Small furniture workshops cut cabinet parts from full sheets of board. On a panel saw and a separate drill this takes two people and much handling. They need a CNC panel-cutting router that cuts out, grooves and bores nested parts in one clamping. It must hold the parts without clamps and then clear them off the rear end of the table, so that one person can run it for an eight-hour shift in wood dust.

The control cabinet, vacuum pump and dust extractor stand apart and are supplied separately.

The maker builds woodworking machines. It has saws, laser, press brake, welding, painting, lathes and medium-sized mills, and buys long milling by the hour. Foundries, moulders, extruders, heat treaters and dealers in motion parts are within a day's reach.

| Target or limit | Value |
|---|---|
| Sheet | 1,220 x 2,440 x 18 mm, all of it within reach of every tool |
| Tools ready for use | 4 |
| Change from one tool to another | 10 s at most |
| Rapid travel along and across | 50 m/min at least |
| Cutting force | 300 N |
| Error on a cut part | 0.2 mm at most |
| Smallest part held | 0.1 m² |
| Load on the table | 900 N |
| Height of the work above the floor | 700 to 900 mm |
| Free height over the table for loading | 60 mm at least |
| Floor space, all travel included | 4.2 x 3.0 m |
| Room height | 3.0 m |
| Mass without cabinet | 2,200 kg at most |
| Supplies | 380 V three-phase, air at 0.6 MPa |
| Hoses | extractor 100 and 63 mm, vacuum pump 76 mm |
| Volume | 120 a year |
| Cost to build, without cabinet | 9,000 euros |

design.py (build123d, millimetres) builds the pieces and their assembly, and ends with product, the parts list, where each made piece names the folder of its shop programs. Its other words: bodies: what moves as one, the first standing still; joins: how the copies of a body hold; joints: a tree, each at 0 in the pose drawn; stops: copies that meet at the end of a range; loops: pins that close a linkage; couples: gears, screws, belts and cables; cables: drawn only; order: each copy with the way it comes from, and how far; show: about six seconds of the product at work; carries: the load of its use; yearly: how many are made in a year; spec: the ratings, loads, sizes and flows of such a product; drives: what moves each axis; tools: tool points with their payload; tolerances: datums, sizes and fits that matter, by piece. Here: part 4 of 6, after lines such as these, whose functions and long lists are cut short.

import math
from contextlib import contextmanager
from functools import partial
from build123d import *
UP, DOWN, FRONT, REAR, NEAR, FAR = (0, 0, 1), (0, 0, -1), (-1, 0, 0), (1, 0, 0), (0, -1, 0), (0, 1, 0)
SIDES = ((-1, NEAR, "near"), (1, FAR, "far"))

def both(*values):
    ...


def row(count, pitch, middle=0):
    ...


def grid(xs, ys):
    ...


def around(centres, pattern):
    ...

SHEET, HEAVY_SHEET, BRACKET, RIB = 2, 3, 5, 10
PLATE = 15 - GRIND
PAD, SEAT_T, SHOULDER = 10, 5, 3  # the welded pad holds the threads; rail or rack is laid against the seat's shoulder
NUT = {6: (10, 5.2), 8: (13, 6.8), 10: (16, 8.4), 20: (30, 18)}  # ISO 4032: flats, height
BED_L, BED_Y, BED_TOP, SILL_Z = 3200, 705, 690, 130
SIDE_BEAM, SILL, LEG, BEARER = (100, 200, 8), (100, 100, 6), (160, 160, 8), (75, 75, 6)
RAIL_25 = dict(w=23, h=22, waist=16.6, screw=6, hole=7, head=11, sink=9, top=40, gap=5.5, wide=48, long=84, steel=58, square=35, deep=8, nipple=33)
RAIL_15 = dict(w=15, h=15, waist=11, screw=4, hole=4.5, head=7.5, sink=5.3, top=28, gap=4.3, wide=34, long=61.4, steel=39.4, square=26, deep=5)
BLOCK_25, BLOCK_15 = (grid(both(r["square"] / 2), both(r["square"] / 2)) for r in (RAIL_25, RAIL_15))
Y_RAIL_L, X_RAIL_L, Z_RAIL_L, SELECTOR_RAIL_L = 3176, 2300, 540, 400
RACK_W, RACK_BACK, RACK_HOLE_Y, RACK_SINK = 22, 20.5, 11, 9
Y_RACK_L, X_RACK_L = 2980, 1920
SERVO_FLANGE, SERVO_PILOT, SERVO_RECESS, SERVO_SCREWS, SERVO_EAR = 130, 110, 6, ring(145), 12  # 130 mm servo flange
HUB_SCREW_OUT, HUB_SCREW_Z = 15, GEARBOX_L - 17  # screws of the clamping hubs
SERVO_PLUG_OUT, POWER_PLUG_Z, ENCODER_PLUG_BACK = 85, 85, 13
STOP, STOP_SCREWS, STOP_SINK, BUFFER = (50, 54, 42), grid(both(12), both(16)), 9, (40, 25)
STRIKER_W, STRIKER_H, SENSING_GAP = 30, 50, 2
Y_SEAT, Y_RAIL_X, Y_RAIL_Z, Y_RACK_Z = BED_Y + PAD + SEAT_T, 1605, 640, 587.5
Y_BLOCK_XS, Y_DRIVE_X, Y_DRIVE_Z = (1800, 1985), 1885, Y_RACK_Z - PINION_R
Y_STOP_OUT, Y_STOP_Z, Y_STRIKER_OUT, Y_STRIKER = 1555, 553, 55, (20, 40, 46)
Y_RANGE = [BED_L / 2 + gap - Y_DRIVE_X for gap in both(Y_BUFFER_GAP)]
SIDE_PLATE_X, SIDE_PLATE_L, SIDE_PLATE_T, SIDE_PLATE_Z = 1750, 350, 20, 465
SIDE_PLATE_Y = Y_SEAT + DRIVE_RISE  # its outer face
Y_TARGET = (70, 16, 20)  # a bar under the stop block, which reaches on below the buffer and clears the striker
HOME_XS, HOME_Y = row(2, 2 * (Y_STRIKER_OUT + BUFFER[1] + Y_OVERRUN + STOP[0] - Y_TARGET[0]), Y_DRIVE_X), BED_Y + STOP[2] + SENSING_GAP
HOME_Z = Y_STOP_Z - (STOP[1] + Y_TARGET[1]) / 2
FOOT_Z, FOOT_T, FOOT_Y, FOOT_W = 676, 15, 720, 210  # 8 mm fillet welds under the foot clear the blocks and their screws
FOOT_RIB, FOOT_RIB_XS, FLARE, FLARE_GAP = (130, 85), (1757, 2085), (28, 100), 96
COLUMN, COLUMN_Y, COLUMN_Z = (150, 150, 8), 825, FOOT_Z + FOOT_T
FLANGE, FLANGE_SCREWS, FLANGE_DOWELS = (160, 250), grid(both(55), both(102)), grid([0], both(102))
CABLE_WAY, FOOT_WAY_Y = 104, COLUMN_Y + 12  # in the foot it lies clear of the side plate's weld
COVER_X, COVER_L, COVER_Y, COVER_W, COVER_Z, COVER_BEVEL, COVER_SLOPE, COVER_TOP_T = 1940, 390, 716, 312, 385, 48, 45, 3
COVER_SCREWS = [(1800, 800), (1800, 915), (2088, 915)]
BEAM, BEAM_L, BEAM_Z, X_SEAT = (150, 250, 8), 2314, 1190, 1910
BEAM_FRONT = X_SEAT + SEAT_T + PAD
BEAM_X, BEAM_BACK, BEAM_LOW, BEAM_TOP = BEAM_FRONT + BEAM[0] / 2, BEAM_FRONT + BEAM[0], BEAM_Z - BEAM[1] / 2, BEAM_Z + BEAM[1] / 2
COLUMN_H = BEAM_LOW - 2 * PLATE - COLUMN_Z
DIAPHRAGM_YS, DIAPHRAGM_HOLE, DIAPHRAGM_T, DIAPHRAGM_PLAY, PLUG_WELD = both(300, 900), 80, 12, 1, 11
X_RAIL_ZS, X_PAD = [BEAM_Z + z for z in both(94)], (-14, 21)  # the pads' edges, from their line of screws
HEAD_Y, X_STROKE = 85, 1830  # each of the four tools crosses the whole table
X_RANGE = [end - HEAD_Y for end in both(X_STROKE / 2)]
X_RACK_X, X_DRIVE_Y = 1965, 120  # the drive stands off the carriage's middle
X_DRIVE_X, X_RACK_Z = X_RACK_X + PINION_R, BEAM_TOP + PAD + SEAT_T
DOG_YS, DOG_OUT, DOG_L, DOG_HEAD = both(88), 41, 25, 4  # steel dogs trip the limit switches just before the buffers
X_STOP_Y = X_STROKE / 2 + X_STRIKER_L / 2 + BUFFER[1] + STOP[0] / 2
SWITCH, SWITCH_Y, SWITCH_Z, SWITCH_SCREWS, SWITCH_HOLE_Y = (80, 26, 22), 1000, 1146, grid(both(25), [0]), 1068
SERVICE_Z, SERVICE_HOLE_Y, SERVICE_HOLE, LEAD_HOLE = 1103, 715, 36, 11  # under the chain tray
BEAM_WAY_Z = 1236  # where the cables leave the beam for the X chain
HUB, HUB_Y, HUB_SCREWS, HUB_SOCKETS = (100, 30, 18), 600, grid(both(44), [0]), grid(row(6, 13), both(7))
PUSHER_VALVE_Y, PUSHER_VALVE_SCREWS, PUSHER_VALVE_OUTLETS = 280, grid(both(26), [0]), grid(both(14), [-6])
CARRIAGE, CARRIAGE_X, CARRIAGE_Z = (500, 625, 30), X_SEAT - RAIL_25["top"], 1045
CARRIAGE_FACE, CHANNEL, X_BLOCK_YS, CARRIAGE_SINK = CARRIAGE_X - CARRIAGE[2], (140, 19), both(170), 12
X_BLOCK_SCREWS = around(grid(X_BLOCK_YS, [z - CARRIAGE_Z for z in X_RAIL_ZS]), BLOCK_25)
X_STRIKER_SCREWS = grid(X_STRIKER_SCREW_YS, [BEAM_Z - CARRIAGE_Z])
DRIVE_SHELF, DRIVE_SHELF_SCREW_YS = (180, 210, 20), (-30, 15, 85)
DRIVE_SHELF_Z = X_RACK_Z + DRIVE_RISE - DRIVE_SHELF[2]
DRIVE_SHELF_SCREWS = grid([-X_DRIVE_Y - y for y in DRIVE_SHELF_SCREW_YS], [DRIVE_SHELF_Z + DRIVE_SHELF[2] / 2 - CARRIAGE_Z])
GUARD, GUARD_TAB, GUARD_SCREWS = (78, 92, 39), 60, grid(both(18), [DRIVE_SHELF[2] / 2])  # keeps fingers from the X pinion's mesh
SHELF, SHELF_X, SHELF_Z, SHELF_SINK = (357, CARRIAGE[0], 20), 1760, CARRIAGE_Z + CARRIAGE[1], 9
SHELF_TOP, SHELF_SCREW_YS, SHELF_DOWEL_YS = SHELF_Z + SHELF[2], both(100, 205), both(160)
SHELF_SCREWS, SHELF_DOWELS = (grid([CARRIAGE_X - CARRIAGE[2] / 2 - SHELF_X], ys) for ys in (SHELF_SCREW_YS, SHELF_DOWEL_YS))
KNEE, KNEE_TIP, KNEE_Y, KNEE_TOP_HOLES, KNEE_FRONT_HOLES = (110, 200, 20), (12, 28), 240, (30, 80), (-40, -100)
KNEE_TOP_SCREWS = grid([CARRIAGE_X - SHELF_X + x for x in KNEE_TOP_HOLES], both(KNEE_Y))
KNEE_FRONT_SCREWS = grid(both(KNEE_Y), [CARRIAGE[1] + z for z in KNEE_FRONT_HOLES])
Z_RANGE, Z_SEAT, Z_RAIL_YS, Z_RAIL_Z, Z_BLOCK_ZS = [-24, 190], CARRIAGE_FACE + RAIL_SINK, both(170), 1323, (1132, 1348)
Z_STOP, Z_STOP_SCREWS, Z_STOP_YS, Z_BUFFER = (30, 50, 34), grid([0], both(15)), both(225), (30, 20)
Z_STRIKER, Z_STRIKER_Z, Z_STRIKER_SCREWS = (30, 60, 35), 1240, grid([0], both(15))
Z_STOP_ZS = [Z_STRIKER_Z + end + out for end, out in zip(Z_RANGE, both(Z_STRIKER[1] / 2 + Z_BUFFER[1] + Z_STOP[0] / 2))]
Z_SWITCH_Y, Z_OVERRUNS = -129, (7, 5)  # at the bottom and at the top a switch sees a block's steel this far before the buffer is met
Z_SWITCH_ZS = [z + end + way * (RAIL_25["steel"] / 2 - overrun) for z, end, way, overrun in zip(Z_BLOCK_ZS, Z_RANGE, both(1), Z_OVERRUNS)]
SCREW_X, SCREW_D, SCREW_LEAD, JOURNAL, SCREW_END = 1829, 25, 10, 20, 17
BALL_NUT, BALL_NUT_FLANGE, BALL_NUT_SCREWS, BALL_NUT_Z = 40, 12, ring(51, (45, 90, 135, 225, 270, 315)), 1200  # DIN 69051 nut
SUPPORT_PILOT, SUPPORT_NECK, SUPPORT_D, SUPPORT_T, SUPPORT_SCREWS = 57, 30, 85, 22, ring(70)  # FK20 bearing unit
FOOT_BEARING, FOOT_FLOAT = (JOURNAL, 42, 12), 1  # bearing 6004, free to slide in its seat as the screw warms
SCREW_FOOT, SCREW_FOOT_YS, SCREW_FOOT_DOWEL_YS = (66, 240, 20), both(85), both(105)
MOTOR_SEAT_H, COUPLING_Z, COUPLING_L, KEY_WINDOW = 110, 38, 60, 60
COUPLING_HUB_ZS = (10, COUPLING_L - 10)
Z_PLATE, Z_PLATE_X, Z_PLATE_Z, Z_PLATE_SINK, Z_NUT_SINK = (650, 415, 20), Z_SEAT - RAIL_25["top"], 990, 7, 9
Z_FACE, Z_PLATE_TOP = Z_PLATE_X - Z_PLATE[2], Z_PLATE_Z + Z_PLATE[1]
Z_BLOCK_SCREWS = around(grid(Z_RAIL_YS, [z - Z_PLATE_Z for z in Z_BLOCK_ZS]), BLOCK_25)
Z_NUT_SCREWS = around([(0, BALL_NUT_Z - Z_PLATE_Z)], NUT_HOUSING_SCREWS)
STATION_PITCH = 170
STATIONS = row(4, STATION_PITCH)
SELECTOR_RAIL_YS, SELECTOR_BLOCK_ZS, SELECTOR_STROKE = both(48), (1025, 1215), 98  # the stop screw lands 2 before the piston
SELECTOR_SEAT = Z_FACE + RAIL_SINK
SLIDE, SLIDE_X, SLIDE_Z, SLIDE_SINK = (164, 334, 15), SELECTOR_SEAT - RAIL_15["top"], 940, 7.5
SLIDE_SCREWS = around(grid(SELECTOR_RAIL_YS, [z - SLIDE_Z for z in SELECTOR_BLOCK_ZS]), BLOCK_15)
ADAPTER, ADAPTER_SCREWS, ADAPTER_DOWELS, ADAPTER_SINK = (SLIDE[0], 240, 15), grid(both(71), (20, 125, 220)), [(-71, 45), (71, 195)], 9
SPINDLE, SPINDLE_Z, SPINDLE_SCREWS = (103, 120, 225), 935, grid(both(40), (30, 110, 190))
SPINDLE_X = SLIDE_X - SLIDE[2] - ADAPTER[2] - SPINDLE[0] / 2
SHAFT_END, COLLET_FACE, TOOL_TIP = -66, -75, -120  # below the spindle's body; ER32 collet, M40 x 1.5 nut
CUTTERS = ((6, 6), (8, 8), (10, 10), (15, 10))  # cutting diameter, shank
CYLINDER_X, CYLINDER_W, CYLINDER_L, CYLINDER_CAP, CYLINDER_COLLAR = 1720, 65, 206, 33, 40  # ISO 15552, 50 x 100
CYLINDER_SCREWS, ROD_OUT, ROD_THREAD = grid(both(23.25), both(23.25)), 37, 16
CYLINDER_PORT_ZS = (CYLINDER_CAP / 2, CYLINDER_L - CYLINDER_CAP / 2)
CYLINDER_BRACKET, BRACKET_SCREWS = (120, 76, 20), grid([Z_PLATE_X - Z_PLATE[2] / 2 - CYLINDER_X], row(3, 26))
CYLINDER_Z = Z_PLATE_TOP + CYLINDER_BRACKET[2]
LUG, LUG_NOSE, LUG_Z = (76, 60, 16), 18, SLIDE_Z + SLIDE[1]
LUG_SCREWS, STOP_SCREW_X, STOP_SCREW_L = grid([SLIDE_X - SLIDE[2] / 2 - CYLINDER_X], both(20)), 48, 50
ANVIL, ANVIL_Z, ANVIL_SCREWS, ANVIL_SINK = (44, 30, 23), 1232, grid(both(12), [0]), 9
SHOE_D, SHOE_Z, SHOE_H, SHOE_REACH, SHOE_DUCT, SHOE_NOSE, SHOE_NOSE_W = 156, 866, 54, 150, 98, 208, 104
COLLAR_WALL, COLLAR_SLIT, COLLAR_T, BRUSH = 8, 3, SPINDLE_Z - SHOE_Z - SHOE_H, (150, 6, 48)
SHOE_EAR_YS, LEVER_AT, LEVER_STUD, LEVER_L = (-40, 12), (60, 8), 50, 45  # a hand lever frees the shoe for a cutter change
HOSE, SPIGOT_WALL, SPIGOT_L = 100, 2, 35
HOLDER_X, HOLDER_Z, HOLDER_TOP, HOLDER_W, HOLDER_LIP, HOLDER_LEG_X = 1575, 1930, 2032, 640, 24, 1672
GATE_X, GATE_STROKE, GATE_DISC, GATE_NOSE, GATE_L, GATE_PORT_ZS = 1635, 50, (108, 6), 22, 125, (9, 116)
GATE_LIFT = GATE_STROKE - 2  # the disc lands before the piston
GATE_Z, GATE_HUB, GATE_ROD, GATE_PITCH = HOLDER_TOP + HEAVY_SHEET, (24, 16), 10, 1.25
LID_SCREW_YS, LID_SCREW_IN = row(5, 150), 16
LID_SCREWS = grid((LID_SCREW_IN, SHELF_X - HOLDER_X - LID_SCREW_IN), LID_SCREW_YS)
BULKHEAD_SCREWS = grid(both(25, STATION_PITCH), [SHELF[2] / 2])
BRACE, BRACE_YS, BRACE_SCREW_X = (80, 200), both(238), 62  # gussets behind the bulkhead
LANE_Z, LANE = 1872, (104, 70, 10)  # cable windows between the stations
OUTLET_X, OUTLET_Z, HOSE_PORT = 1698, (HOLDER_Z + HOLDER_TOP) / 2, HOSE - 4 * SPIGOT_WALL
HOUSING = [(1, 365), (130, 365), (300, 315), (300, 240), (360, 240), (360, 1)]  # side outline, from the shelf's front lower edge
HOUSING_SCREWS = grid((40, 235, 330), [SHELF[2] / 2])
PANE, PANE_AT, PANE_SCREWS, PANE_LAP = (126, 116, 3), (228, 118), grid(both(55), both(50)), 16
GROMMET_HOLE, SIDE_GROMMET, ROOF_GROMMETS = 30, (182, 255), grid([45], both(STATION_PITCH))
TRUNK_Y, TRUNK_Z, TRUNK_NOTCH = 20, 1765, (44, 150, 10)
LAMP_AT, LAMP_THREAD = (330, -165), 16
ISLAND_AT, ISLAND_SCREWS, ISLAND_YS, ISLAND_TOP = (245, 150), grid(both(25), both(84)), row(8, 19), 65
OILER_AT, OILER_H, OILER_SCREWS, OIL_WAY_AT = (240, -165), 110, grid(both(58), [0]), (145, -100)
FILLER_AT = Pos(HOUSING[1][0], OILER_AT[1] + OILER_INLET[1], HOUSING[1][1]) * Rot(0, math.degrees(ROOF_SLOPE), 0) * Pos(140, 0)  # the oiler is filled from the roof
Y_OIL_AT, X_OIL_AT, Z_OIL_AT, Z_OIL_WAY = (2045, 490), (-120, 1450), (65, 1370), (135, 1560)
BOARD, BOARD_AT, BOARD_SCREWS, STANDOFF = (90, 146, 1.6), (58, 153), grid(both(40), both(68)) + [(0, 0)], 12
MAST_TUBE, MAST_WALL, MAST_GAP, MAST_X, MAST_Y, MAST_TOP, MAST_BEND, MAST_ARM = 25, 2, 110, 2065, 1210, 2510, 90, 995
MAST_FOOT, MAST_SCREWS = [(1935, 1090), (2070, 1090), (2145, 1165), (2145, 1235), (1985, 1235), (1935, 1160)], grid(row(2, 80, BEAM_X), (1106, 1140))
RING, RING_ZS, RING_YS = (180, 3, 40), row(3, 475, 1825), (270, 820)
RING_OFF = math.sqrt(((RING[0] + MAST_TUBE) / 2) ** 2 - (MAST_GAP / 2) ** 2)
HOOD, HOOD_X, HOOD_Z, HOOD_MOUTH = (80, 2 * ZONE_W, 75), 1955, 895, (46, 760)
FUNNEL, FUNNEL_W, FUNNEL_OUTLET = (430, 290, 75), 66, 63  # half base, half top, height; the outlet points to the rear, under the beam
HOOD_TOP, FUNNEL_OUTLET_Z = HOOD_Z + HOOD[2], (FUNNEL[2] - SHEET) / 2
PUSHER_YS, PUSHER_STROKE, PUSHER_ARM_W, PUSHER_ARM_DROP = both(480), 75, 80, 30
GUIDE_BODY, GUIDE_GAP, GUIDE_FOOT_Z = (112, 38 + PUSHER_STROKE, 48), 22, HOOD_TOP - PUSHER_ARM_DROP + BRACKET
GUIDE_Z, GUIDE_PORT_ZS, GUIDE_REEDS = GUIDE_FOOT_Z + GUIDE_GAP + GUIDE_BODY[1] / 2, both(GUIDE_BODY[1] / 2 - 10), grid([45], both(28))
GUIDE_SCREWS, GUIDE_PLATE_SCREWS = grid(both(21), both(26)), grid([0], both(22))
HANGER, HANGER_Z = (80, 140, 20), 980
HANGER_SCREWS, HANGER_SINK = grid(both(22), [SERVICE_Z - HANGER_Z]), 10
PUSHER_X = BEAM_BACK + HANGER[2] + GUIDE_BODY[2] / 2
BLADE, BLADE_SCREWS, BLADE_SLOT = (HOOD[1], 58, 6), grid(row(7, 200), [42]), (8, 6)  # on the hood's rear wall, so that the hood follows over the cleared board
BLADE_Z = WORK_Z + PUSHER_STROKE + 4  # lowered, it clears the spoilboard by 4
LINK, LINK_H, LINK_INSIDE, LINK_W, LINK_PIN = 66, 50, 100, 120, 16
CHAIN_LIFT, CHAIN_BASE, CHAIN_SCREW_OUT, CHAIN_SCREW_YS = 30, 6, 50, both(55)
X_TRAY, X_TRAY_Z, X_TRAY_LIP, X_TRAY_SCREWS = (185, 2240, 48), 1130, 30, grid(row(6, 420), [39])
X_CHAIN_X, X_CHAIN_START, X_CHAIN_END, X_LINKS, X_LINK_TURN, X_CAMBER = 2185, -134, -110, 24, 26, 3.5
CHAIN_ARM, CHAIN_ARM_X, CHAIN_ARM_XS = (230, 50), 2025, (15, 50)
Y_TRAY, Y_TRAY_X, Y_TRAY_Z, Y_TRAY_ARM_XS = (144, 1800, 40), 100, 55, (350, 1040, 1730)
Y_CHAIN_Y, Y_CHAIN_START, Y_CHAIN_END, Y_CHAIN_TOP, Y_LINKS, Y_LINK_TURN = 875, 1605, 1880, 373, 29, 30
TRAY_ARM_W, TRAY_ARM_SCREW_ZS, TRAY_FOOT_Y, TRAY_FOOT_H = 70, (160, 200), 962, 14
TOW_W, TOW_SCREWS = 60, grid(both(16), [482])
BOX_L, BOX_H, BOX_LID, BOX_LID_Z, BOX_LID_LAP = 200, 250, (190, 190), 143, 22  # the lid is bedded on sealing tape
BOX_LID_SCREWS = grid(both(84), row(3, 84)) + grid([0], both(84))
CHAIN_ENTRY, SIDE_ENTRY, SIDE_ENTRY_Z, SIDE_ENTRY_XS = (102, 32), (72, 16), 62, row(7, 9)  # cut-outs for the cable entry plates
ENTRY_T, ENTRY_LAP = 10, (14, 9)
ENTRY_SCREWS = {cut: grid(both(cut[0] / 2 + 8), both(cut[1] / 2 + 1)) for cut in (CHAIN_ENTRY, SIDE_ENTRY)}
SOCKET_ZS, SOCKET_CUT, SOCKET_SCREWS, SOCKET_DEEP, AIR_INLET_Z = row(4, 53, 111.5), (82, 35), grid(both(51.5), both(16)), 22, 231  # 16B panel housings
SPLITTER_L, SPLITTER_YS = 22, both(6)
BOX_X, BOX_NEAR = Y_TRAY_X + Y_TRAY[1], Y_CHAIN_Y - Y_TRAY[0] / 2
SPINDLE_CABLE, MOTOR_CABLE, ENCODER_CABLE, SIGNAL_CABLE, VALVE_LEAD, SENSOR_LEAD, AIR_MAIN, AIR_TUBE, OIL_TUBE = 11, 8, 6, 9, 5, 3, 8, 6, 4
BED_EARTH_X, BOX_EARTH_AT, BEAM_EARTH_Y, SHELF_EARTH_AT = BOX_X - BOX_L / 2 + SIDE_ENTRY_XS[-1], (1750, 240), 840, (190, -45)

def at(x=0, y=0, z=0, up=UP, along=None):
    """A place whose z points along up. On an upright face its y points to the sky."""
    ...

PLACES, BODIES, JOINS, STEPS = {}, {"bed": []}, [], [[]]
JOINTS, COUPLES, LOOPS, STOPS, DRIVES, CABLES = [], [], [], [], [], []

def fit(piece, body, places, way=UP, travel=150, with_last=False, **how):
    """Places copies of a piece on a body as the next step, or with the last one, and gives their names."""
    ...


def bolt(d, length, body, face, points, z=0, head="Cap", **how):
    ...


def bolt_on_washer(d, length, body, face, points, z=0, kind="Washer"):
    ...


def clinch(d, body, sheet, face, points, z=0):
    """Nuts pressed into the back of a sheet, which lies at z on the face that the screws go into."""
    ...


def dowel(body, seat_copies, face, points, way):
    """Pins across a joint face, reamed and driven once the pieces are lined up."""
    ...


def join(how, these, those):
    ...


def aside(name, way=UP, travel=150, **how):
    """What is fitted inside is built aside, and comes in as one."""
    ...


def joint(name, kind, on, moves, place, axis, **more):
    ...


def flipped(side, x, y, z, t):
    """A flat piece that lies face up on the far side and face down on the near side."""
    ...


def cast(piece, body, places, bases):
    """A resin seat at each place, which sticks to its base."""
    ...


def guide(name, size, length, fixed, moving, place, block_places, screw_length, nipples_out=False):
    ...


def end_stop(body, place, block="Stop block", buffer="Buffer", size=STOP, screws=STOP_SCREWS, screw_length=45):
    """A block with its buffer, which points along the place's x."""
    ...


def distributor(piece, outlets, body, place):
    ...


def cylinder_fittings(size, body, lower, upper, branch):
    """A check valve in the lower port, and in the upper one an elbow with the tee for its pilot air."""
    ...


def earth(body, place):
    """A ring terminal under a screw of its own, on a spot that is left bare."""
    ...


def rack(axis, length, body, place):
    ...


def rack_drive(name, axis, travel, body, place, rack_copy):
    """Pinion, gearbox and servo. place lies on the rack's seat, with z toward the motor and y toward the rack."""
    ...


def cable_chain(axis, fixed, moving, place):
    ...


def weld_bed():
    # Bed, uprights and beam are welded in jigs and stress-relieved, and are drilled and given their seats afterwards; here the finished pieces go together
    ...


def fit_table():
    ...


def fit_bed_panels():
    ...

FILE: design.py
def fit_y_axis():
    joint("Y", "slide", "bed", "gantry", (Y_DRIVE_X, -Y_SEAT, Y_RAIL_Z), REAR, range=Y_RANGE)
    for side, out, name in SIDES:
        face = at(0, side * SIDE_PLATE_Y, 0, out)
        guide("Y", RAIL_25, Y_RAIL_L, "bed", "gantry", at(Y_RAIL_X, side * Y_SEAT, Y_RAIL_Z, out), [at(x, side * Y_SEAT, Y_RAIL_Z, out) for x in Y_BLOCK_XS], 25)
        rack_copy = rack("Y", Y_RACK_L, "bed", at(Y_RAIL_X, side * Y_SEAT, Y_RACK_Z, out))
        buffers = []
        for end in (-1, 1):
            place = at(BED_L / 2 + end * Y_STOP_OUT, side * BED_Y, Y_STOP_Z, out, (-end, 0, 0))
            target = at(BED_L / 2 + end * (Y_STOP_OUT - (Y_TARGET[0] - STOP[0]) / 2), side * (BED_Y + STOP[2] - Y_TARGET[2]), HOME_Z, out)
            with aside(f"{name} stop at {place.position.X:.0f}", out):
                stop = fit("Stop block", "bed", place)
                join("weld", fit("Switch target", "bed", target, DOWN), stop)
            buffers.append(end_stop("bed", place, None))
        with aside(f"{name} upright", out):
            plate = fit("Far side plate" if side > 0 else "Side plate", "gantry", at(SIDE_PLATE_X, side * SIDE_PLATE_Y, SIDE_PLATE_Z, (0, -side, 0)))
            strikers = fit("Y striker", "gantry", [at(Y_DRIVE_X + x, side * (SIDE_PLATE_Y - SIDE_PLATE_T - Y_STRIKER[2]), Y_STOP_Z, out) for x in both(Y_STRIKER_OUT - Y_STRIKER[0] / 2)], (0, -side, 0))
            foot = fit("Column foot", "gantry", flipped(side, SIDE_PLATE_X, FOOT_Y, FOOT_Z, FOOT_T))
            ribs = fit("Foot rib", "gantry", [at(x, side * SIDE_PLATE_Y, FOOT_Z, (-side, 0, 0), out) for x in FOOT_RIB_XS], out)
            column = fit("Column", "gantry", at(BEAM_X, side * COLUMN_Y, COLUMN_Z))
            gussets = fit("Column gusset", "gantry", [at(BEAM_X + x, side * (COLUMN_Y - COLUMN[1] / 2), COLUMN_Z, (-side, 0, 0)) for x in both(FLARE_GAP / 2)])
            flange = fit("Column flange", "gantry", at(BEAM_X, side * COLUMN_Y, COLUMN_Z + COLUMN_H))
        join("weld", strikers + foot + ribs, plate)
        join("weld", ribs + column + gussets, foot)
        join("weld", gussets + flange, column)
        bolt(6, 22, "gantry", face, around(grid([-side * x for x in Y_BLOCK_XS], [Y_RAIL_Z]), BLOCK_25))
        fit("Foot trim", "gantry", at(BEAM_X, side * FOOT_WAY_Y, FOOT_Z, DOWN), DOWN, 30)
        fit("Home sensor", "gantry", [at(x, side * HOME_Y, HOME_Z, out) for x in HOME_XS], out)
        fit("Thin nut M12", "gantry", [face * Pos(-side * x, HOME_Z) for x in HOME_XS], out)
        motor = rack_drive(f"Y {name}", "Y", REAR, "gantry", at(Y_DRIVE_X, side * Y_SEAT, Y_DRIVE_Z, out), rack_copy)
        DRIVES.append({"joint": "Y", "by": motor, "rated": 1100, "peak": 2800, "speed": 50_000 / 60})  # capped at 50 m/min, to stop within Y_OVERRUN
        STOPS.extend({"joint": "Y", "at": end, "between": pair} for end, *pair in zip(Y_RANGE, strikers, buffers))
    distributor("Oil distributor", 4, "gantry", at(Y_OIL_AT[0], SIDE_PLATE_Y, Y_OIL_AT[1], FAR))


def fit_beam():
    with aside("beam"):
        beam = fit("Beam", "gantry", at(BEAM_X, 0, BEAM_Z))
        welded = []
        for y in sorted(DIAPHRAGM_YS, key=abs):
            welded += fit("Diaphragm", "gantry", at(BEAM_X, y + DIAPHRAGM_T / 2, BEAM_Z - DIAPHRAGM_PLAY, NEAR), FAR if y > 0 else NEAR, BEAM_L / 2)
        for side, out, _ in SIDES:
            welded += fit("Beam cap", "gantry", at(BEAM_X, side * BEAM_L / 2, BEAM_Z, out), out)
            welded += fit("Beam seat", "gantry", at(BEAM_X, side * COLUMN_Y, BEAM_LOW - PLATE), DOWN)
        rail_pads = fit("X rail pad", "gantry", [at(BEAM_FRONT, 0, z, FRONT, along) for z, along in zip(X_RAIL_ZS, (NEAR, FAR))], FRONT)
        rack_pad = fit("X rack pad", "gantry", at(X_RACK_X - RACK_HOLE_Y, X_DRIVE_Y, BEAM_TOP, along=FAR))
        cast("X rail seat", "gantry", [place * Pos(0, 0, PAD) for place in PLACES["X rail pad"]], rail_pads)
        cast("X rack seat", "gantry", [place * Pos(0, 0, PAD) for place in PLACES["X rack pad"]], rack_pad)
    join("weld", welded + rail_pads + rack_pad, beam)  # the diaphragms by plug welds, whose holes are drawn open
    for y in both(COLUMN_Y):
        bolt_on_washer(12, 30, "gantry", at(BEAM_X, y, COLUMN_Z + COLUMN_H, DOWN), FLANGE_SCREWS)
    for k, y in enumerate(both(COLUMN_Y), 1):
        dowel("gantry", [f"Column flange-{k}"], at(BEAM_X, y, BEAM_LOW - PLATE), FLANGE_DOWELS, DOWN)
    fit("Beam trim", "gantry", at(BEAM_BACK, COLUMN_Y, BEAM_WAY_Z, REAR), REAR, 30)
    fit("Service grommet", "gantry", at(BEAM_BACK, SERVICE_HOLE_Y, SERVICE_Z, REAR), REAR, 30)
    fit("Lead grommet", "gantry", [at(BEAM_FRONT, y, SWITCH_Z, FRONT) for y in both(SWITCH_HOLE_Y)], FRONT, 30)


def fit_x_axis():
    joint("X", "slide", "gantry", "carriage", (X_SEAT, HEAD_Y, X_RAIL_ZS[1]), FAR, range=X_RANGE)
    for z in X_RAIL_ZS:
        guide("X", RAIL_25, X_RAIL_L, "gantry", "carriage", at(X_SEAT, 0, z, FRONT), [at(X_SEAT, HEAD_Y + y, z, FRONT) for y in X_BLOCK_YS], 25)
    rack_copy = rack("X", X_RACK_L, "gantry", at(X_RACK_X, X_DRIVE_Y, X_RACK_Z, along=FAR))
    for (side, _, _), end in zip(SIDES, X_RANGE):
        buffer = end_stop("gantry", at(BEAM_FRONT, side * X_STOP_Y, BEAM_Z, FRONT, (0, -side, 0)))
        STOPS.append({"joint": "X", "at": end, "between": ["X striker-1", buffer]})
        place = at(BEAM_FRONT, side * SWITCH_Y, SWITCH_Z, FRONT)
        fit("Limit switch", "gantry", place, FRONT)
        bolt(4, 30, "gantry", place, SWITCH_SCREWS, SWITCH[2])
    plate, sunk = at(CARRIAGE_X, HEAD_Y, CARRIAGE_Z, FRONT), CARRIAGE[2] - CARRIAGE_SINK
    with aside("carriage", FRONT, 300):
        fit("Carriage plate", "carriage", plate, FRONT)
        fit("X striker", "carriage", at(CARRIAGE_X, HEAD_Y, BEAM_Z, FRONT), REAR)
        dogs = lambda z: [at(CARRIAGE_X + DOG_OUT, HEAD_Y + y, z, DOWN) for y in DOG_YS]
        fit("Nut M6", "carriage", dogs(BEAM_Z - STRIKER_W / 2), DOWN, 30)
        fit("Switch dog", "carriage", dogs(SWITCH_Z + SWITCH[1] / 2 + SENSING_GAP + DOG_HEAD), DOWN, 40)
        fit("Drive shelf", "carriage", at(CARRIAGE_X, HEAD_Y + X_DRIVE_Y, DRIVE_SHELF_Z), REAR)
        fit("Knee", "carriage", [at(CARRIAGE_X, HEAD_Y + y, SHELF_Z, NEAR) for y in both(KNEE_Y)], REAR)
        bolt(8, 35, "carriage", plate, X_STRIKER_SCREWS + DRIVE_SHELF_SCREWS, sunk)
        bolt(6, 30, "carriage", plate, KNEE_FRONT_SCREWS, sunk)
        distributor("Oil distributor", 4, "carriage", at(CARRIAGE_X, HEAD_Y + X_OIL_AT[0], X_OIL_AT[1], REAR, NEAR))
    bolt(6, 25, "carriage", plate, X_BLOCK_SCREWS, sunk)
    motor = rack_drive("X", "X", FAR, "carriage", at(X_DRIVE_X, HEAD_Y + X_DRIVE_Y, X_RACK_Z, along=FAR), rack_copy)
    DRIVES.append({"joint": "X", "by": motor, "rated": 1100, "peak": 2800, "speed": 1000})
    guard = at(CARRIAGE_X + DRIVE_SHELF[0], HEAD_Y + X_DRIVE_Y, DRIVE_SHELF_Z)
    fit("Pinion guard", "carriage", guard, REAR)
    bolt(5, 12, "carriage", guard * at(up=REAR), GUARD_SCREWS, HEAVY_SHEET, "Button")


def fit_z_axis():
    joint("Z", "slide", "carriage", "Z slide", (CARRIAGE_FACE, HEAD_Y + Z_RAIL_YS[0], Z_RAIL_Z), UP, range=Z_RANGE)
    joint("Z screw", "hinge", "carriage", "Z screw", (SCREW_X, HEAD_Y, SHELF_TOP), UP)
    for y in Z_RAIL_YS[::-1]:
        guide("Z", RAIL_25, Z_RAIL_L, "carriage", "Z slide", at(Z_SEAT, HEAD_Y + y, Z_RAIL_Z, FRONT, UP), [at(Z_SEAT, HEAD_Y + y, z, FRONT, UP) for z in Z_BLOCK_ZS], 25)
    axis, edge = lambda z, up=UP: at(SCREW_X, HEAD_Y, z, up), lambda z, up: at(CARRIAGE_X - CARRIAGE[2] / 2, HEAD_Y, z, up)
    for end, stop_z, switch_z, toward in zip(Z_RANGE, Z_STOP_ZS, Z_SWITCH_ZS, (UP, DOWN)):
        for k, y in enumerate(Z_STOP_YS, 1):
            buffer = end_stop("carriage", at(CARRIAGE_FACE, HEAD_Y + y, stop_z, FRONT, toward), "Z stop", "Z buffer", Z_STOP, Z_STOP_SCREWS, 40)
            STOPS.append({"joint": "Z", "at": end, "between": [f"Z striker-{k}", buffer]})
        switch = at(CARRIAGE_FACE, HEAD_Y + Z_SWITCH_Y, switch_z, FRONT, UP)
        fit("Limit switch", "carriage", switch, FRONT)
        bolt(4, 30, "carriage", switch, SWITCH_SCREWS, SWITCH[2])
    fit("Screw foot", "carriage", axis(CARRIAGE_Z - SCREW_FOOT[2]), FRONT)
    bolt(8, 35, "carriage", edge(CARRIAGE_Z, DOWN), grid([0], SCREW_FOOT_YS), SCREW_FOOT[2])
    fit("Foot bearing outer ring", "carriage", axis(CARRIAGE_Z - FOOT_BEARING[2]))
    foot_ring = fit("Foot bearing inner ring", "Z screw", axis(CARRIAGE_Z - FOOT_BEARING[2]), with_last=True)
    with aside("ball screw"):
        screw = fit("Ball screw", "Z screw", axis(CARRIAGE_Z))
        nut = fit("Ball nut", "Z slide", axis(BALL_NUT_Z), with_last=True)
        fit("Nut housing", "Z slide", axis(BALL_NUT_Z), travel=600)
        bolt(6, 25, "Z slide", axis(BALL_NUT_Z, DOWN), BALL_NUT_SCREWS, BALL_NUT_FLANGE)
    shelf = at(SHELF_X, HEAD_Y, SHELF_Z)
    fit("Top shelf", "carriage", shelf)
    bolt(8, 30, "carriage", shelf, SHELF_SCREWS, SHELF[2] - SHELF_SINK)
    bolt(6, 25, "carriage", shelf, KNEE_TOP_SCREWS, SHELF[2] - SHELF_SINK)
    fit("Support housing", "carriage", axis(SHELF_TOP))
    fit("Support bearing rings", "Z screw", axis(SHELF_TOP), with_last=True)
    bolt(6, 25, "carriage", axis(SHELF_TOP), SUPPORT_SCREWS, SUPPORT_T - 8)
    fit("Bearing lock nut", "Z screw", axis(SHELF_TOP + SUPPORT_T))
    hubs = at(SCREW_X, HEAD_Y, SHELF_TOP + COUPLING_Z, along=NEAR)  # their screws face the motor seat's window
    coupling = fit("Coupling", "Z screw", hubs)
    bolt(5, 16, "Z screw", hubs * at(HUB_SCREW_OUT, 5, 0, FAR), grid([0], COUPLING_HUB_ZS))
    fit("Motor seat", "carriage", axis(SHELF_TOP))
    stator = fit("Brake servo stator", "carriage", axis(SHELF_TOP + MOTOR_SEAT_H))
    rotor = fit("Brake servo rotor", "Z screw", axis(SHELF_TOP + MOTOR_SEAT_H), with_last=True)
    bolt(8, 140, "carriage", axis(SHELF_TOP + MOTOR_SEAT_H), SERVO_SCREWS, SERVO_EAR)
    join("press", foot_ring, screw)
    join("clamp", coupling, screw + rotor)
    COUPLES.append({"follows": "Z screw", "drive": "Z", "ratio": -360 / SCREW_LEAD, "between": screw + nut, "unit": True})
    DRIVES.append({"joint": "Z", "by": stator + rotor, "rated": 3000, "peak": 7800, "speed": 250, "brake": True})
    plate = at(Z_PLATE_X, HEAD_Y, Z_PLATE_Z, FRONT)
    with aside("Z plate", FRONT):
        fit("Z plate", "Z slide", plate, FRONT)
        fit("Z striker", "Z slide", [at(Z_PLATE_X, HEAD_Y + y, Z_STRIKER_Z, FRONT) for y in Z_STOP_YS], REAR)
        bolt(8, 25, "Z slide", plate, around(grid(Z_STOP_YS, [Z_STRIKER_Z - Z_PLATE_Z]), Z_STRIKER_SCREWS), Z_PLATE[2] - Z_NUT_SINK)
        distributor("Z oil distributor", 5, "Z slide", at(Z_PLATE_X, HEAD_Y + Z_OIL_AT[0], Z_OIL_AT[1], REAR, NEAR))
    bolt(6, 20, "Z slide", plate, Z_BLOCK_SCREWS, Z_PLATE[2] - Z_PLATE_SINK)
    bolt(8, 25, "Z slide", plate, Z_NUT_SCREWS, Z_PLATE[2] - Z_NUT_SINK)
    dowel("carriage", ["Carriage plate-1"], edge(CARRIAGE_Z, DOWN), grid([0], SCREW_FOOT_DOWEL_YS), DOWN)
    dowel("carriage", ["Carriage plate-1"], shelf, SHELF_DOWELS, UP)


def lane_side(n):
    """The side of station n on which its ports and cables lie: stations share a lane in pairs."""
    return 1 if n % 2 else -1


def fit_dust_shoe(slide, place):
    with aside(f"dust shoe of {slide}", DOWN):
        wall = fit("Shoe wall", slide, place)
        floor, roof = fit("Shoe floor", slide, place, DOWN), fit("Shoe roof", slide, place)
        collar, spigot = fit("Shoe collar", slide, place * Pos(0, 0, SHOE_H)), fit("Hose spigot", slide, place * Pos(-SHOE_REACH, 0, SHOE_DUCT))
        join("weld", wall, floor)
        join("weld", wall + floor + collar + spigot, roof)
        join("glue", fit("Brush", slide, place * Pos(0, 0, -BRUSH[2]), DOWN), floor)
        join("clamp", fit("Hose clamp", slide, place * Pos(-SHOE_REACH, 0, SHOE_DUCT + 16)), spigot)  # the hose's cuff lies between clip and spigot
        fit("Clamping lever", slide, place * at(0, SHOE_EAR_YS[0], SHOE_H, NEAR) * Pos(*LEVER_AT) * Rot(0, 0, -15), NEAR, LEVER_STUD + 10)
    return collar


def fit_station(n, y, cutter):
    slide, spindle, lane = f"selector {n}", f"spindle {n}", lane_side(n)
    for dy in SELECTOR_RAIL_YS:
        on_seat = lambda z: at(SELECTOR_SEAT, y + dy, z, FRONT, UP)
        guide("Selector", RAIL_15, SELECTOR_RAIL_L, "Z slide", slide, on_seat(Z_PLATE_Z + SELECTOR_RAIL_L / 2), [on_seat(z) for z in SELECTOR_BLOCK_ZS], 20, nipples_out=True)
    anvil = fit("Anvil", "Z slide", at(Z_FACE, y, ANVIL_Z, FRONT), FRONT)
    bolt(6, 25, "Z slide", at(Z_FACE, y, ANVIL_Z, FRONT), ANVIL_SCREWS, ANVIL[2] - ANVIL_SINK)
    plate, lug = at(SLIDE_X, y, SLIDE_Z, FRONT), at(CYLINDER_X, y, LUG_Z)
    slide_plate = fit("Slide plate", slide, plate, FRONT)
    bolt(4, 12, slide, plate, SLIDE_SCREWS, SLIDE[2] - SLIDE_SINK)
    with aside(f"lug {n}", path=[[0, 0, 40], [-150, 0, 0]]):
        fit("Rod lug", slide, lug)
        fit("Nut M8", slide, lug * Pos(STOP_SCREW_X, 0, LUG[2]))
        stop = fit("Stop screw", slide, at(CYLINDER_X + STOP_SCREW_X, y, ANVIL_Z + ANVIL[1] / 2 + STOP_SCREW_L))
    bolt(6, 30, slide, lug, LUG_SCREWS, LUG[2])
    with aside(f"cylinder {n}"):
        barrel = fit("Selector cylinder", "Z slide", at(CYLINDER_X, y, CYLINDER_Z, along=(lane, 0, 0)))
        rod = fit("Selector rod", slide, lug * Pos(0, 0, LUG[2]), with_last=True)
        cylinder_fittings("Large", "Z slide", *[at(CYLINDER_X, y + lane * CYLINDER_W / 2, CYLINDER_Z + z, (0, lane, 0), UP) for z in CYLINDER_PORT_ZS], FRONT)
        fit("Cylinder bracket", "Z slide", at(CYLINDER_X, y, Z_PLATE_TOP), DOWN, 200)
        bolt(8, 35, "Z slide", at(CYLINDER_X, y, Z_PLATE_TOP, DOWN), CYLINDER_SCREWS)
    bolt(8, 40, "Z slide", at(CYLINDER_X, y, CYLINDER_Z), BRACKET_SCREWS)
    for z in (-8, -16):  # the second nut locks the first
        fit("Thin nut M16", slide, lug * Pos(0, 0, z), DOWN, 30)
    axis = lambda z: at(SPINDLE_X, y, SPINDLE_Z + z)
    with aside(spindle, FRONT):
        case = fit("Spindle body", slide, axis(0))
        fit("Spindle cowl", slide, axis(SPINDLE[2]), with_last=True)
        shaft = fit("Spindle shaft", spindle, axis(0), with_last=True)
        adapter = at(SPINDLE_X + SPINDLE[0] / 2, y, SLIDE_Z, REAR)
        fit("Spindle adapter", slide, adapter, REAR)
        bolt(8, 20, slide, adapter, SPINDLE_SCREWS, ADAPTER[2] - ADAPTER_SINK)
        collet = fit(f"Collet {cutter[1]}", spindle, axis(SHAFT_END), DOWN)
        fit("Collet nut", spindle, axis(COLLET_FACE), DOWN)
        join("clamp", collet, fit(f"Cutter {cutter[0]}", spindle, axis(TOOL_TIP), DOWN))  # closed by nut and taper, with no screw across a slit
        join("clamp", fit_dust_shoe(slide, at(SPINDLE_X, y, SHOE_Z)), case)
    bolt(8, 30, slide, plate, ADAPTER_SCREWS, SLIDE[2] + ADAPTER[2], path=[[-40, 0, 0], [0, 0, 60], [-300, 0, 0]])
    dowel(slide, slide_plate, plate * Pos(0, 0, SLIDE[2]), ADAPTER_DOWELS, FRONT)
    joint(slide, "slide", "Z slide", slide, (CYLINDER_X, y, CYLINDER_Z), UP, range=[0, SELECTOR_STROKE])
    joint(spindle, "hinge", slide, spindle, axis(0).position, DOWN)
    STOPS.extend([{"joint": slide, "at": 0, "between": stop + anvil}, {"joint": slide, "at": SELECTOR_STROKE, "between": rod + barrel}])
    DRIVES.append({"joint": slide, "by": barrel + rod, "rated": 990, "peak": 1178, "speed": 150})
    DRIVES.append({"joint": spindle, "by": case + shaft, "rated": 3.2, "peak": 4.8, "speed": 18000 * 6})


def fit_housing():
    shelf = at(SHELF_X, HEAD_Y, SHELF_TOP)
    earth("carriage", shelf * at(*SHELF_EARTH_AT, along=FAR))
    fit("Valve island", "carriage", shelf * Pos(*ISLAND_AT))
    bolt(4, 35, "carriage", shelf * Pos(*ISLAND_AT), ISLAND_SCREWS, 25)
    fit("Oil pump", "carriage", shelf * Pos(*OILER_AT))
    bolt(5, 14, "carriage", shelf * Pos(*OILER_AT), OILER_SCREWS, 4)
    fit("Standoff", "carriage", [shelf * Pos(*p) for p in around([BOARD_AT], BOARD_SCREWS)])
    fit("Junction board", "carriage", shelf * Pos(*BOARD_AT, STANDOFF))
    bolt(3, 6, "carriage", shelf * Pos(*BOARD_AT, STANDOFF), BOARD_SCREWS, BOARD[2])
    with aside("head housing", travel=400):
        roof = fit("Housing roof", "carriage", at(SHELF_X, HEAD_Y, SHELF_Z))
        for side, out, _ in SIDES:
            wall = fit("Housing side", "carriage", at(SHELF_X, HEAD_Y + side * SHELF[1] / 2 + SHEET * (side > 0), SHELF_Z, NEAR), out)
            join("weld", wall, roof)
            clinch(4, "carriage", wall, at(SHELF_X + PANE_AT[0], HEAD_Y + side * SHELF[1] / 2, SHELF_Z + PANE_AT[1], out), PANE_SCREWS)
        join("clamp", fit("Trunk trim", "carriage", at(SHELF_X + HOUSING[-1][0], HEAD_Y + TRUNK_Y, SHELF_Z, REAR), DOWN, 170), roof)
        lamp = at(SHELF_X + LAMP_AT[0], HEAD_Y + LAMP_AT[1], SHELF_Z + HOUSING[3][1])
        fit("Status lamp", "carriage", lamp)
        fit("Thin nut M16", "carriage", lamp * Pos(0, 0, -SHEET - 8), DOWN)
        filler = at(SHELF_X, HEAD_Y, SHELF_Z) * FILLER_AT
        fit("Oil filler", "carriage", filler, Plane(filler).z_dir, 50)
        fit("Thin nut M16", "carriage", filler * Pos(0, 0, -SHEET - 8), -Plane(filler).z_dir, 60)
        fit("Grommet", "carriage", [at(SHELF_X + x, HEAD_Y + y, SHELF_Z + HOUSING[0][1]) for x, y in ROOF_GROMMETS])
    for side, out, _ in SIDES:
        face, seen = at(SHELF_X, HEAD_Y + side * (SHELF[1] / 2 + SHEET), SHELF_Z, out), lambda x, z: (-side * x, z)
        bolt(5, 10, "carriage", face, [seen(*p) for p in HOUSING_SCREWS], head="Button")
        fit("Window pane", "carriage", face * Pos(*seen(*PANE_AT)), out)
        bolt(4, 8, "carriage", face * Pos(*seen(*PANE_AT)), PANE_SCREWS, PANE[2], "Button")
        fit("Blind grommet", "carriage", face * Pos(*seen(*SIDE_GROMMET)), out)


def fit_hose_holder():
    with aside("hose holder"):
        bulkhead = fit("Bulkhead", "carriage", at(SHELF_X, HEAD_Y, SHELF_Z))
        clinch(5, "carriage", bulkhead, at(SHELF_X, HEAD_Y, HOLDER_TOP), grid([-LID_SCREW_IN], LID_SCREW_YS), -HEAVY_SHEET)
        with aside("trough", FRONT):
            trough = fit("Holder trough", "carriage", at(HOLDER_X, HEAD_Y, HOLDER_Z))
            clinch(5, "carriage", trough, at(HOLDER_X, HEAD_Y, HOLDER_TOP), grid([LID_SCREW_IN], LID_SCREW_YS), -HEAVY_SHEET)
        spigots = fit("Hose spigot", "carriage", [at(GATE_X, HEAD_Y + y, HOLDER_Z - SPIGOT_L) for y in STATIONS], DOWN)
        join("weld", bulkhead + spigots, trough)
        for side, out, name in SIDES:
            cheek = fit(f"{name.title()} cheek", "carriage", at(SHELF_X, HEAD_Y + side * HOLDER_W / 2 + HEAVY_SHEET * (side > 0), SHELF_Z, NEAR), out)
            join("weld", cheek, bulkhead + trough)
        join("weld", fit("Hose spigot", "carriage", at(OUTLET_X, HEAD_Y + HOLDER_W / 2 + HEAVY_SHEET, OUTLET_Z, FAR), FAR), cheek)
        join("weld", fit("Holder brace", "carriage", [at(SHELF_X, HEAD_Y + y, SHELF_TOP, NEAR) for y in BRACE_YS], REAR), bulkhead)
        fit("Lane trim", "carriage", [at(SHELF_X, HEAD_Y + y, LANE_Z, REAR) for y in both(STATION_PITCH)], REAR, 20)
    for y in BRACE_YS:
        fit("Cap screw M5x30", "carriage", at(SHELF_X + BRACE_SCREW_X, HEAD_Y + y, SHELF_Z, DOWN), path=[[0, 0, -40], [0, y, 0]])
    bolt(6, 16, "carriage", at(SHELF_X, HEAD_Y, SHELF_Z, FRONT), BULKHEAD_SCREWS, HEAVY_SHEET)
    with aside("dust gates", path=[[0, 0, 15], [30, 0, 0], [0, 0, 150]]):
        fit("Holder lid", "carriage", at(HOLDER_X, HEAD_Y, HOLDER_TOP))
        for n, y in enumerate(STATIONS, 1):
            gate, axis = f"dust gate {n}", lambda z: at(GATE_X, HEAD_Y + y, z)
            barrel = fit("Gate cylinder", "carriage", axis(GATE_Z))
            rod = fit("Gate rod", gate, axis(GATE_Z), with_last=True)
            fit("Gate cylinder nut", "carriage", axis(HOLDER_TOP - 10), DOWN)
            fit("Small air elbow", "carriage", [axis(GATE_Z + z) * at(15, up=REAR, along=UP) for z in GATE_PORT_ZS], REAR, 20)
            fit("Thin nut M10", gate, axis(HOLDER_Z + HEAVY_SHEET + GATE_LIFT + GATE_HUB[1]), DOWN)
            disc = fit("Gate disc", gate, axis(HOLDER_Z + HEAVY_SHEET + GATE_LIFT), DOWN)
            joint(gate, "slide", "carriage", gate, axis(GATE_Z).position, UP, range=[-GATE_LIFT, 0])
            STOPS.extend([{"joint": gate, "at": -GATE_LIFT, "between": disc + trough}, {"joint": gate, "at": 0, "between": rod + barrel}])
            DRIVES.append({"joint": gate, "by": barrel + rod, "rated": 247, "peak": 295, "speed": 200})
    bolt(5, 10, "carriage", at(HOLDER_X, HEAD_Y, GATE_Z), LID_SCREWS, head="Button")
    for spigot, y in zip(spigots, STATIONS):
        join("clamp", fit("Hose clamp", "carriage", at(GATE_X, HEAD_Y + y, HOLDER_Z - 16), DOWN, 40), [spigot])  # over the hose's cuff


def fit_pusher():
    guides = [at(PUSHER_X, y, GUIDE_Z, REAR) for y in PUSHER_YS]
    for y in PUSHER_YS:
        fit("Pusher hanger", "gantry", at(BEAM_BACK, y, HANGER_Z, REAR), REAR)
        bolt(8, 20, "gantry", at(BEAM_BACK, y, HANGER_Z, REAR), HANGER_SCREWS, HANGER[2] - HANGER_SINK)
    with aside("pusher", REAR, 350):
        hood, top = fit("Pusher hood", "pusher", at(HOOD_X, 0, HOOD_Z)), at(HOOD_X, 0, HOOD_TOP)
        front, back = fit("Funnel side", "pusher", top * at(-FUNNEL_W / 2, up=FRONT)), fit("Funnel back", "pusher", top * at(FUNNEL_W / 2, up=REAR))
        join("weld", front + back, hood + fit("Funnel roof", "pusher", top))
        join("weld", fit("Funnel outlet", "pusher", top * at(FUNNEL_W / 2 + SHEET, 0, FUNNEL_OUTLET_Z, REAR), REAR), back)
        join("weld", fit("Pusher arm", "pusher", [top * Pos(0, y) for y in PUSHER_YS]), hood)
        for side, out, _ in SIDES:
            join("weld", fit("Hood end", "pusher", at(HOOD_X, side * HOOD[1] / 2, HOOD_Z, out), out), hood)
        strip = at(HOOD_X + HOOD[0] / 2, 0, BLADE_Z, REAR)
        clinch(5, "pusher", hood, strip, BLADE_SCREWS, -SHEET)
        fit("Pusher strip", "pusher", strip, DOWN)
        bolt_on_washer(5, 12, "pusher", strip, BLADE_SCREWS, BLADE[2])
        for place, y in zip(guides, PUSHER_YS):
            cylinder = fit("Pusher cylinder", "gantry", place) + fit("Pusher rods", "pusher", at(PUSHER_X, y, GUIDE_FOOT_Z), with_last=True)
            bolt(6, 16, "pusher", at(PUSHER_X, y, GUIDE_FOOT_Z, DOWN), GUIDE_PLATE_SCREWS, BRACKET)
            DRIVES.append({"joint": "pusher", "by": cylinder, "rated": 360, "peak": 480, "speed": 100})
    for place, inward in zip(guides, (FAR, NEAR)):
        bolt(6, 60, "gantry", place, GUIDE_SCREWS, GUIDE_BODY[2] / 2)
        cylinder_fittings("Small", "gantry", *[at(*(place * Pos(0, z, GUIDE_BODY[2] / 2)).position, REAR, inward) for z in GUIDE_PORT_ZS], DOWN)
    joint("pusher", "slide", "gantry", "pusher", guides[0].position, UP, range=[-PUSHER_STROKE, 0])
    STOPS.extend({"joint": "pusher", "at": end, "between": cylinder} for end in (-PUSHER_STROKE, 0))
    for piece, y, screws in (("Pusher valve", PUSHER_VALVE_Y, PUSHER_VALVE_SCREWS), ("Sensor hub", HUB_Y, HUB_SCREWS)):
        fit(piece, "gantry", at(BEAM_BACK, y, SERVICE_Z, REAR), REAR)
        bolt(4, 25, "gantry", at(BEAM_BACK, y, SERVICE_Z, REAR), screws, HUB[2])
    tees = fit("Air tee", "gantry", [at(BEAM_BACK + HUB[2], PUSHER_VALVE_Y + y, SERVICE_Z + z, REAR, DOWN) for y, z in PUSHER_VALVE_OUTLETS], REAR, 20)
    join("press", tees, ["Pusher valve-1"])  # a push-in collet holds each stem

def fit_chains():
    face, middle = at(BOX_X, Y_CHAIN_Y, Y_TRAY_Z, REAR), BOX_X - BOX_L / 2
    lid = at(middle, BOX_NEAR + Y_TRAY[0], Y_TRAY_Z + BOX_LID_Z, FAR)
    chain_entry = at(BOX_X - BOX_L - SHEET, Y_CHAIN_Y, Y_TRAY_Z + HEAVY_SHEET + CHAIN_LIFT, FRONT)
    side_entry = at(middle, BOX_NEAR, Y_TRAY_Z + SIDE_ENTRY_Z, NEAR)
    terminal = at(BOX_EARTH_AT[0], BOX_NEAR + SHEET, BOX_EARTH_AT[1], FAR, DOWN)
    earth("bed", at(BED_EARTH_X, BED_Y, SILL_Z + SILL[1] / 2, FAR, DOWN))
    earth("gantry", at(BEAM_BACK, BEAM_EARTH_Y, SERVICE_Z, REAR, NEAR))
    with aside("Y tray", FAR):
        arms = fit("Tray arm", "bed", [at(x, BED_Y, Y_TRAY_Z) for x in Y_TRAY_ARM_XS])
        tray = fit("Y tray", "bed", at(Y_TRAY_X, Y_CHAIN_Y, Y_TRAY_Z))
        hood = fit("Connector hood", "bed", at(middle, Y_CHAIN_Y, Y_TRAY_Z + Y_TRAY[2]))
        clinch(4, "bed", hood, lid, BOX_LID_SCREWS, -SHEET)
        with aside("side of the connector box", NEAR, 60):
            wall = fit("Connector side", "bed", at(middle, BOX_NEAR + SHEET, Y_TRAY_Z + Y_TRAY[2], NEAR))
            clinch(4, "bed", wall, side_entry, ENTRY_SCREWS[SIDE_ENTRY], -SHEET)
            clinch(6, "bed", wall, terminal, [(0, 0)], -SHEET)
            earth("bed", terminal)
        with aside("back of the connector box", REAR):
            plate = fit("Connector plate", "bed", face)
            clinch(4, "bed", plate, face, around(grid([0], SOCKET_ZS), SOCKET_SCREWS))
        with aside("front of the connector box", FRONT, 30):
            front = fit("Connector front", "bed", at(BOX_X - BOX_L, Y_CHAIN_Y, Y_TRAY_Z, FRONT))
            clinch(4, "bed", front, chain_entry, ENTRY_SCREWS[CHAIN_ENTRY], -SHEET)
        join("weld", arms + hood, tray)
        join("weld", wall + plate + front, tray + hood)
        clinch(5, "bed", tray, at(Y_CHAIN_START + CHAIN_SCREW_OUT, Y_CHAIN_Y, Y_TRAY_Z), grid([0], CHAIN_SCREW_YS))
        for piece, cut, place in (("Chain entry plate", CHAIN_ENTRY, chain_entry), ("Side entry plate", SIDE_ENTRY, side_entry)):
            fit(piece, "bed", place, Plane(place).z_dir, 40)
            bolt(4, 16, "bed", place, ENTRY_SCREWS[cut], ENTRY_T)
        for piece, zs in (("Power socket", SOCKET_ZS[:2]), ("Cabinet socket", SOCKET_ZS[2:])):
            fit(piece, "bed", [face * Pos(0, z, HEAVY_SHEET) for z in zs], REAR)
        bolt(4, 10, "bed", face, around(grid([0], SOCKET_ZS), SOCKET_SCREWS), HEAVY_SHEET + 4)
        fit("Air inlet", "bed", face * Pos(0, AIR_INLET_Z, HEAVY_SHEET), REAR)
        by_the_lid = [[-BOX_L / 3, 0, 0], [0, 0, BOX_LID_Z - AIR_INLET_Z], [0, Y_TRAY[0], 0]]
        fit("Thin nut M16", "bed", face * Pos(0, AIR_INLET_Z, -8), path=by_the_lid)
        splitter = fit("Air splitter", "bed", face * at(0, AIR_INLET_Z, HEAVY_SHEET - SOCKET_DEEP, DOWN), path=by_the_lid)
        join("press", splitter, ["Air inlet-1"])  # a push-in collet holds its stem
        fit("Connector lid", "bed", lid, FAR)
        bolt(4, 8, "bed", lid, BOX_LID_SCREWS, SHEET, "Button")
        feet = lambda z: [at(x, TRAY_FOOT_Y, z) for x in Y_TRAY_ARM_XS]
        fit("Nut M10", "bed", feet(Y_TRAY_Z - BRACKET - NUT[10][1]), DOWN, 30)
        fit("Tray foot", "bed", feet(0), DOWN, 60)
        fit("Nut M10", "bed", feet(Y_TRAY_Z), UP, 60)
    bolt(6, 12, "bed", at(0, BED_Y, 0, FAR), grid([-x for x in Y_TRAY_ARM_XS], TRAY_ARM_SCREW_ZS), BRACKET)
    fit("Tow bracket", "gantry", at(Y_CHAIN_END + CHAIN_SCREW_OUT, SIDE_PLATE_Y, Y_CHAIN_TOP), FAR)
    bolt(6, 16, "gantry", at(Y_CHAIN_END + CHAIN_SCREW_OUT, SIDE_PLATE_Y, 0, FAR), TOW_SCREWS, BRACKET)
    cable_chain("Y", "bed", "gantry", at(Y_CHAIN_START, Y_CHAIN_Y, Y_TRAY_Z + HEAVY_SHEET + CHAIN_LIFT, along=FRONT))
    with aside("X tray", REAR):
        clinch(5, "gantry", fit("X tray", "gantry", at(BEAM_BACK, 0, X_TRAY_Z)), at(X_CHAIN_X, X_CHAIN_START + CHAIN_SCREW_OUT, X_TRAY_Z), grid(CHAIN_SCREW_YS, [0]))
    bolt(5, 10, "gantry", at(BEAM_BACK, 0, X_TRAY_Z, REAR), X_TRAY_SCREWS, HEAVY_SHEET, "Button")
    arm_y = HEAD_Y + X_CHAIN_END + CHAIN_SCREW_OUT
    fit("Chain arm", "carriage", at(CHAIN_ARM_X, arm_y, SHELF_Z - RIB), REAR)
    bolt(6, 20, "carriage", at(CHAIN_ARM_X, arm_y, SHELF_Z, DOWN), grid(CHAIN_ARM_XS, [0]), RIB)
    cable_chain("X", "gantry", "carriage", at(X_CHAIN_X, X_CHAIN_START, X_TRAY_Z + HEAVY_SHEET + CHAIN_LIFT, along=NEAR))


def fit_covers_and_mast():
    for side, out, name in SIDES:
        with aside(f"{name} drive cover", out, 350):
            cover = fit("Drive cover", "gantry", at(COVER_X, side * COVER_Y, COVER_Z, along=(side, 0, 0)))
            join("weld", fit("Far cover top" if side > 0 else "Drive cover top", "gantry", at(COVER_X, side * COVER_Y, COLUMN_Z)), cover)
        bolt(5, 12, "gantry", at(z=COLUMN_Z), [(x, side * y) for x, y in COVER_SCREWS], COVER_TOP_T, "Button")
    with aside("hose mast"):
        base = fit("Mast foot", "gantry", at(MAST_X, MAST_Y, BEAM_TOP))
        tubes = fit("Mast tube", "gantry", [at(MAST_X + x, MAST_Y, BEAM_TOP + RIB) for x in both(MAST_GAP / 2)])
        rings = fit("Mast ring", "gantry", [at(MAST_X, MAST_Y + RING_OFF, z - RING[2] / 2) for z in RING_ZS], FAR)
        rings += fit("Mast ring", "gantry", [at(MAST_X, y + RING[2] / 2, MAST_TOP + RING_OFF, NEAR) for y in RING_YS])
    join("weld", tubes, base + rings)
    for tube, x in zip(tubes, both(MAST_GAP / 2)):
        join("press", fit("Tube plug", "gantry", at(MAST_X + x, MAST_Y - MAST_ARM, MAST_TOP, NEAR), NEAR), [tube])
    bolt(8, 20, "gantry", at(z=BEAM_TOP), MAST_SCREWS, RIB)


weld_bed()
fit_table()
fit_bed_panels()
fit_y_axis()
fit_beam()
fit_x_axis()
fit_z_axis()
for number, (station_y, station_cutter) in enumerate(zip(STATIONS, CUTTERS), 1):
    fit_station(number, HEAD_Y + station_y, station_cutter)
fit_hose_holder()
fit_housing()
fit_pusher()
fit_chains()
fit_covers_and_mast()


# ---------------------------------------------------------------- cables, air tubes and hoses
# Supply, all from the cabinet through the four sockets and the air inlet of the closed box at the end of the Y tray:
#   socket 1  16 contacts of 40 A, 12 used: inverter, 0 to 380 V, 12.6 A, through four interlocked contactors to spindles 1 to 4, each 4 x 2.5 mm2 shielded
#   socket 2  16 contacts of 40 A, 14 used: four servo drives, 200 V, 6.9 A and 17 A peak, to Y near, Y far, X and Z, each 4 x 1.5 mm2; two more cores for Z's 24 V 0.4 A brake
#   socket 3  72 contacts of 10 A, 28 used: the four encoders (5 V, 0.2 A, six cores and a shield each) to their drives
#   socket 4  72 contacts of 10 A, 49 used: junction board 24, sensor hub 13, zone valves 12
#   24 V  one 10 A supply, 4.1 A with everything on, fused in the cabinet by branch: zone valves 4 A (2.0 A), junction board 4 A (1.5 A), sensor hub 1 A (0.2 A), brake 1 A
#   junction board  its own 2 A fuse; eight valve coils, status lamp and oil pump out; eight reed switches and the upper and lower Z switches in
#     its plugs: Micro-Fit 24 and 10 for trunk and valves, JST VH 2 for lamp and pump, JST XH 2 for the reed switches, JST XH 3 for the Z switches
#   sensor hub  pusher valve out; four Y sensors (the front pair also homes), two X limit switches and the pusher's four reed switches in
#   earth  6 mm2 from the frame of socket 1 to a terminal each on the box, the bed, the beam and the carriage; each motor and spindle by its cable's fourth core
#   air inlet  0.6 MPa to the valve island and the pusher valve; a pressure switch at the regulator halts the axes under 0.45 MPa
# The filter and regulator stand with the cabinet. The vacuum pump and the dust extractor stand apart, with their own hoses and a gate in the pusher's branch.
# The stop button is on the cabinet: its safety relay cuts the servo drives and the inverter and lets the Z brake fall in.
def lay(body, d, *corners):
    """A cable's points and directions from corner to corner, each corner rounded to four diameters."""
    line = [Vector(c) for c in corners]
    runs = [b - a for a, b in zip(line, line[1:])]
    points = [(line[0], runs[0])]
    for corner, before, after in zip(line[1:], runs, runs[1:]):
        room = min(0.95 * run.length if run in (runs[0], runs[-1]) else 0.48 * run.length for run in (before, after))
        trim = min(4 * d * max(math.tan(math.radians(before.get_angle(after)) / 2), 0.5), room)
        points += [(corner - before.normalized() * trim, before), (corner + after.normalized() * trim, after)]
    return [[body, list(p), list(way.normalized())] for p, way in points + [(line[-1], runs[-1])]]


def cable(d, finish, *stretches):
    CABLES.append({"d": d, "finish": finish, "through": sum(stretches, [])})


def in_chain(axis, across, layer):
    links = PLACES["Chain link"][:Y_LINKS] if axis == "Y" else PLACES["Chain link"][Y_LINKS:]
    return [[f"{axis} link {k}", list((link * Pos(LINK / 2, across, layer)).position), list(Plane(link).x_dir)] for k, link in enumerate(links, 1)]


def head(x, y, z):
    return x, HEAD_Y + y, z


BLACK_CABLE, POWER_CABLE, ENCODER_GREY, EARTH_GREEN, AIR_BLUE, OIL_AMBER = "black rubber", "#d9661f plastic", "grey plastic", "green-yellow plastic", "#3b4652 plastic", "#e6dfc4 plastic"
RISER_X, PLUG_X, SERVICE_X = 2035, Y_DRIVE_X + SERVO_PLUG_OUT, 2135
BOARD_Z, SOCKET_BACK = SHELF_TOP + STANDOFF + BOARD[2], BOX_X + HEAVY_SHEET - SOCKET_DEEP


def to_gantry(d, socket_z, u, v, *onward):
    """From the connector plate through the Y chain, up under the far drive cover and on along the gantry."""
    y, low, high = Y_CHAIN_Y + u, Y_TRAY_Z + HEAVY_SHEET + CHAIN_LIFT + v, Y_CHAIN_TOP - CHAIN_LIFT - v
    x, pin = SOCKET_BACK, (Y_CHAIN_Y + 0.8 * u, Y_TRAY_Z + socket_z + v)
    if socket_z == AIR_INLET_Z:
        x, pin = x - SPLITTER_L, (Y_CHAIN_Y + SPLITTER_YS[d == AIR_MAIN], Y_TRAY_Z + socket_z)
    return (lay("bed", d, (x, *pin), (x - 36, *pin), (BOX_X - BOX_L + 30, y, low), (Y_CHAIN_START, y, low))
            + in_chain("Y", -u, v) + lay("gantry", d, (Y_CHAIN_END + 20, y, high), (RISER_X - v, y, high), (RISER_X - v, y, 450), *onward))


def up_column(u, v, z):
    return (BEAM_X - v, FOOT_WAY_Y + u, FOOT_Z - 45), (BEAM_X - v, COLUMN_Y + u, z)


def over_beam(d, u, v, lead_in, *onward):
    """On up the far column, out of the beam's back and through the X chain. lead_in lays the way as far as the corners that it is given."""
    x, out_z, low, high = X_CHAIN_X + u, BEAM_WAY_Z + v, X_TRAY_Z + HEAVY_SHEET + CHAIN_LIFT + v, SHELF_Z - RIB - CHAIN_LIFT - v
    return (lead_in(*up_column(u, v, out_z), (x, COLUMN_Y + u, out_z), (x, 680, out_z), (x, 500, low), (x, X_CHAIN_START, low))
            + in_chain("X", u, v) + lay("carriage", d, head(x, X_CHAIN_END + 30, high), head(x, TRUNK_Y - v, high), *onward))


def to_carriage(d, socket_z, u, v, *onward):
    return over_beam(d, u, v, partial(to_gantry, d, socket_z, u, v), *onward)


def to_housing(d, socket_z, u, v, *onward):
    return to_carriage(d, socket_z, u, v, head(X_CHAIN_X + u, TRUNK_Y - v, TRUNK_Z + u), *onward)


def on_hub(k):
    y, z = around([(HUB_Y, SERVICE_Z)], HUB_SOCKETS)[k]
    return (SERVICE_X, y, z), (BEAM_BACK + HUB[2] + 8, y, z)


def to_hub(k):
    """From inside the beam through the service hole to one of the hub's last six sockets."""
    y, z = row(6, 4, SERVICE_HOLE_Y)[k], SERVICE_Z + 8
    return (BEAM_X, y, z), (SERVICE_X, y, z), *on_hub(6 + k)
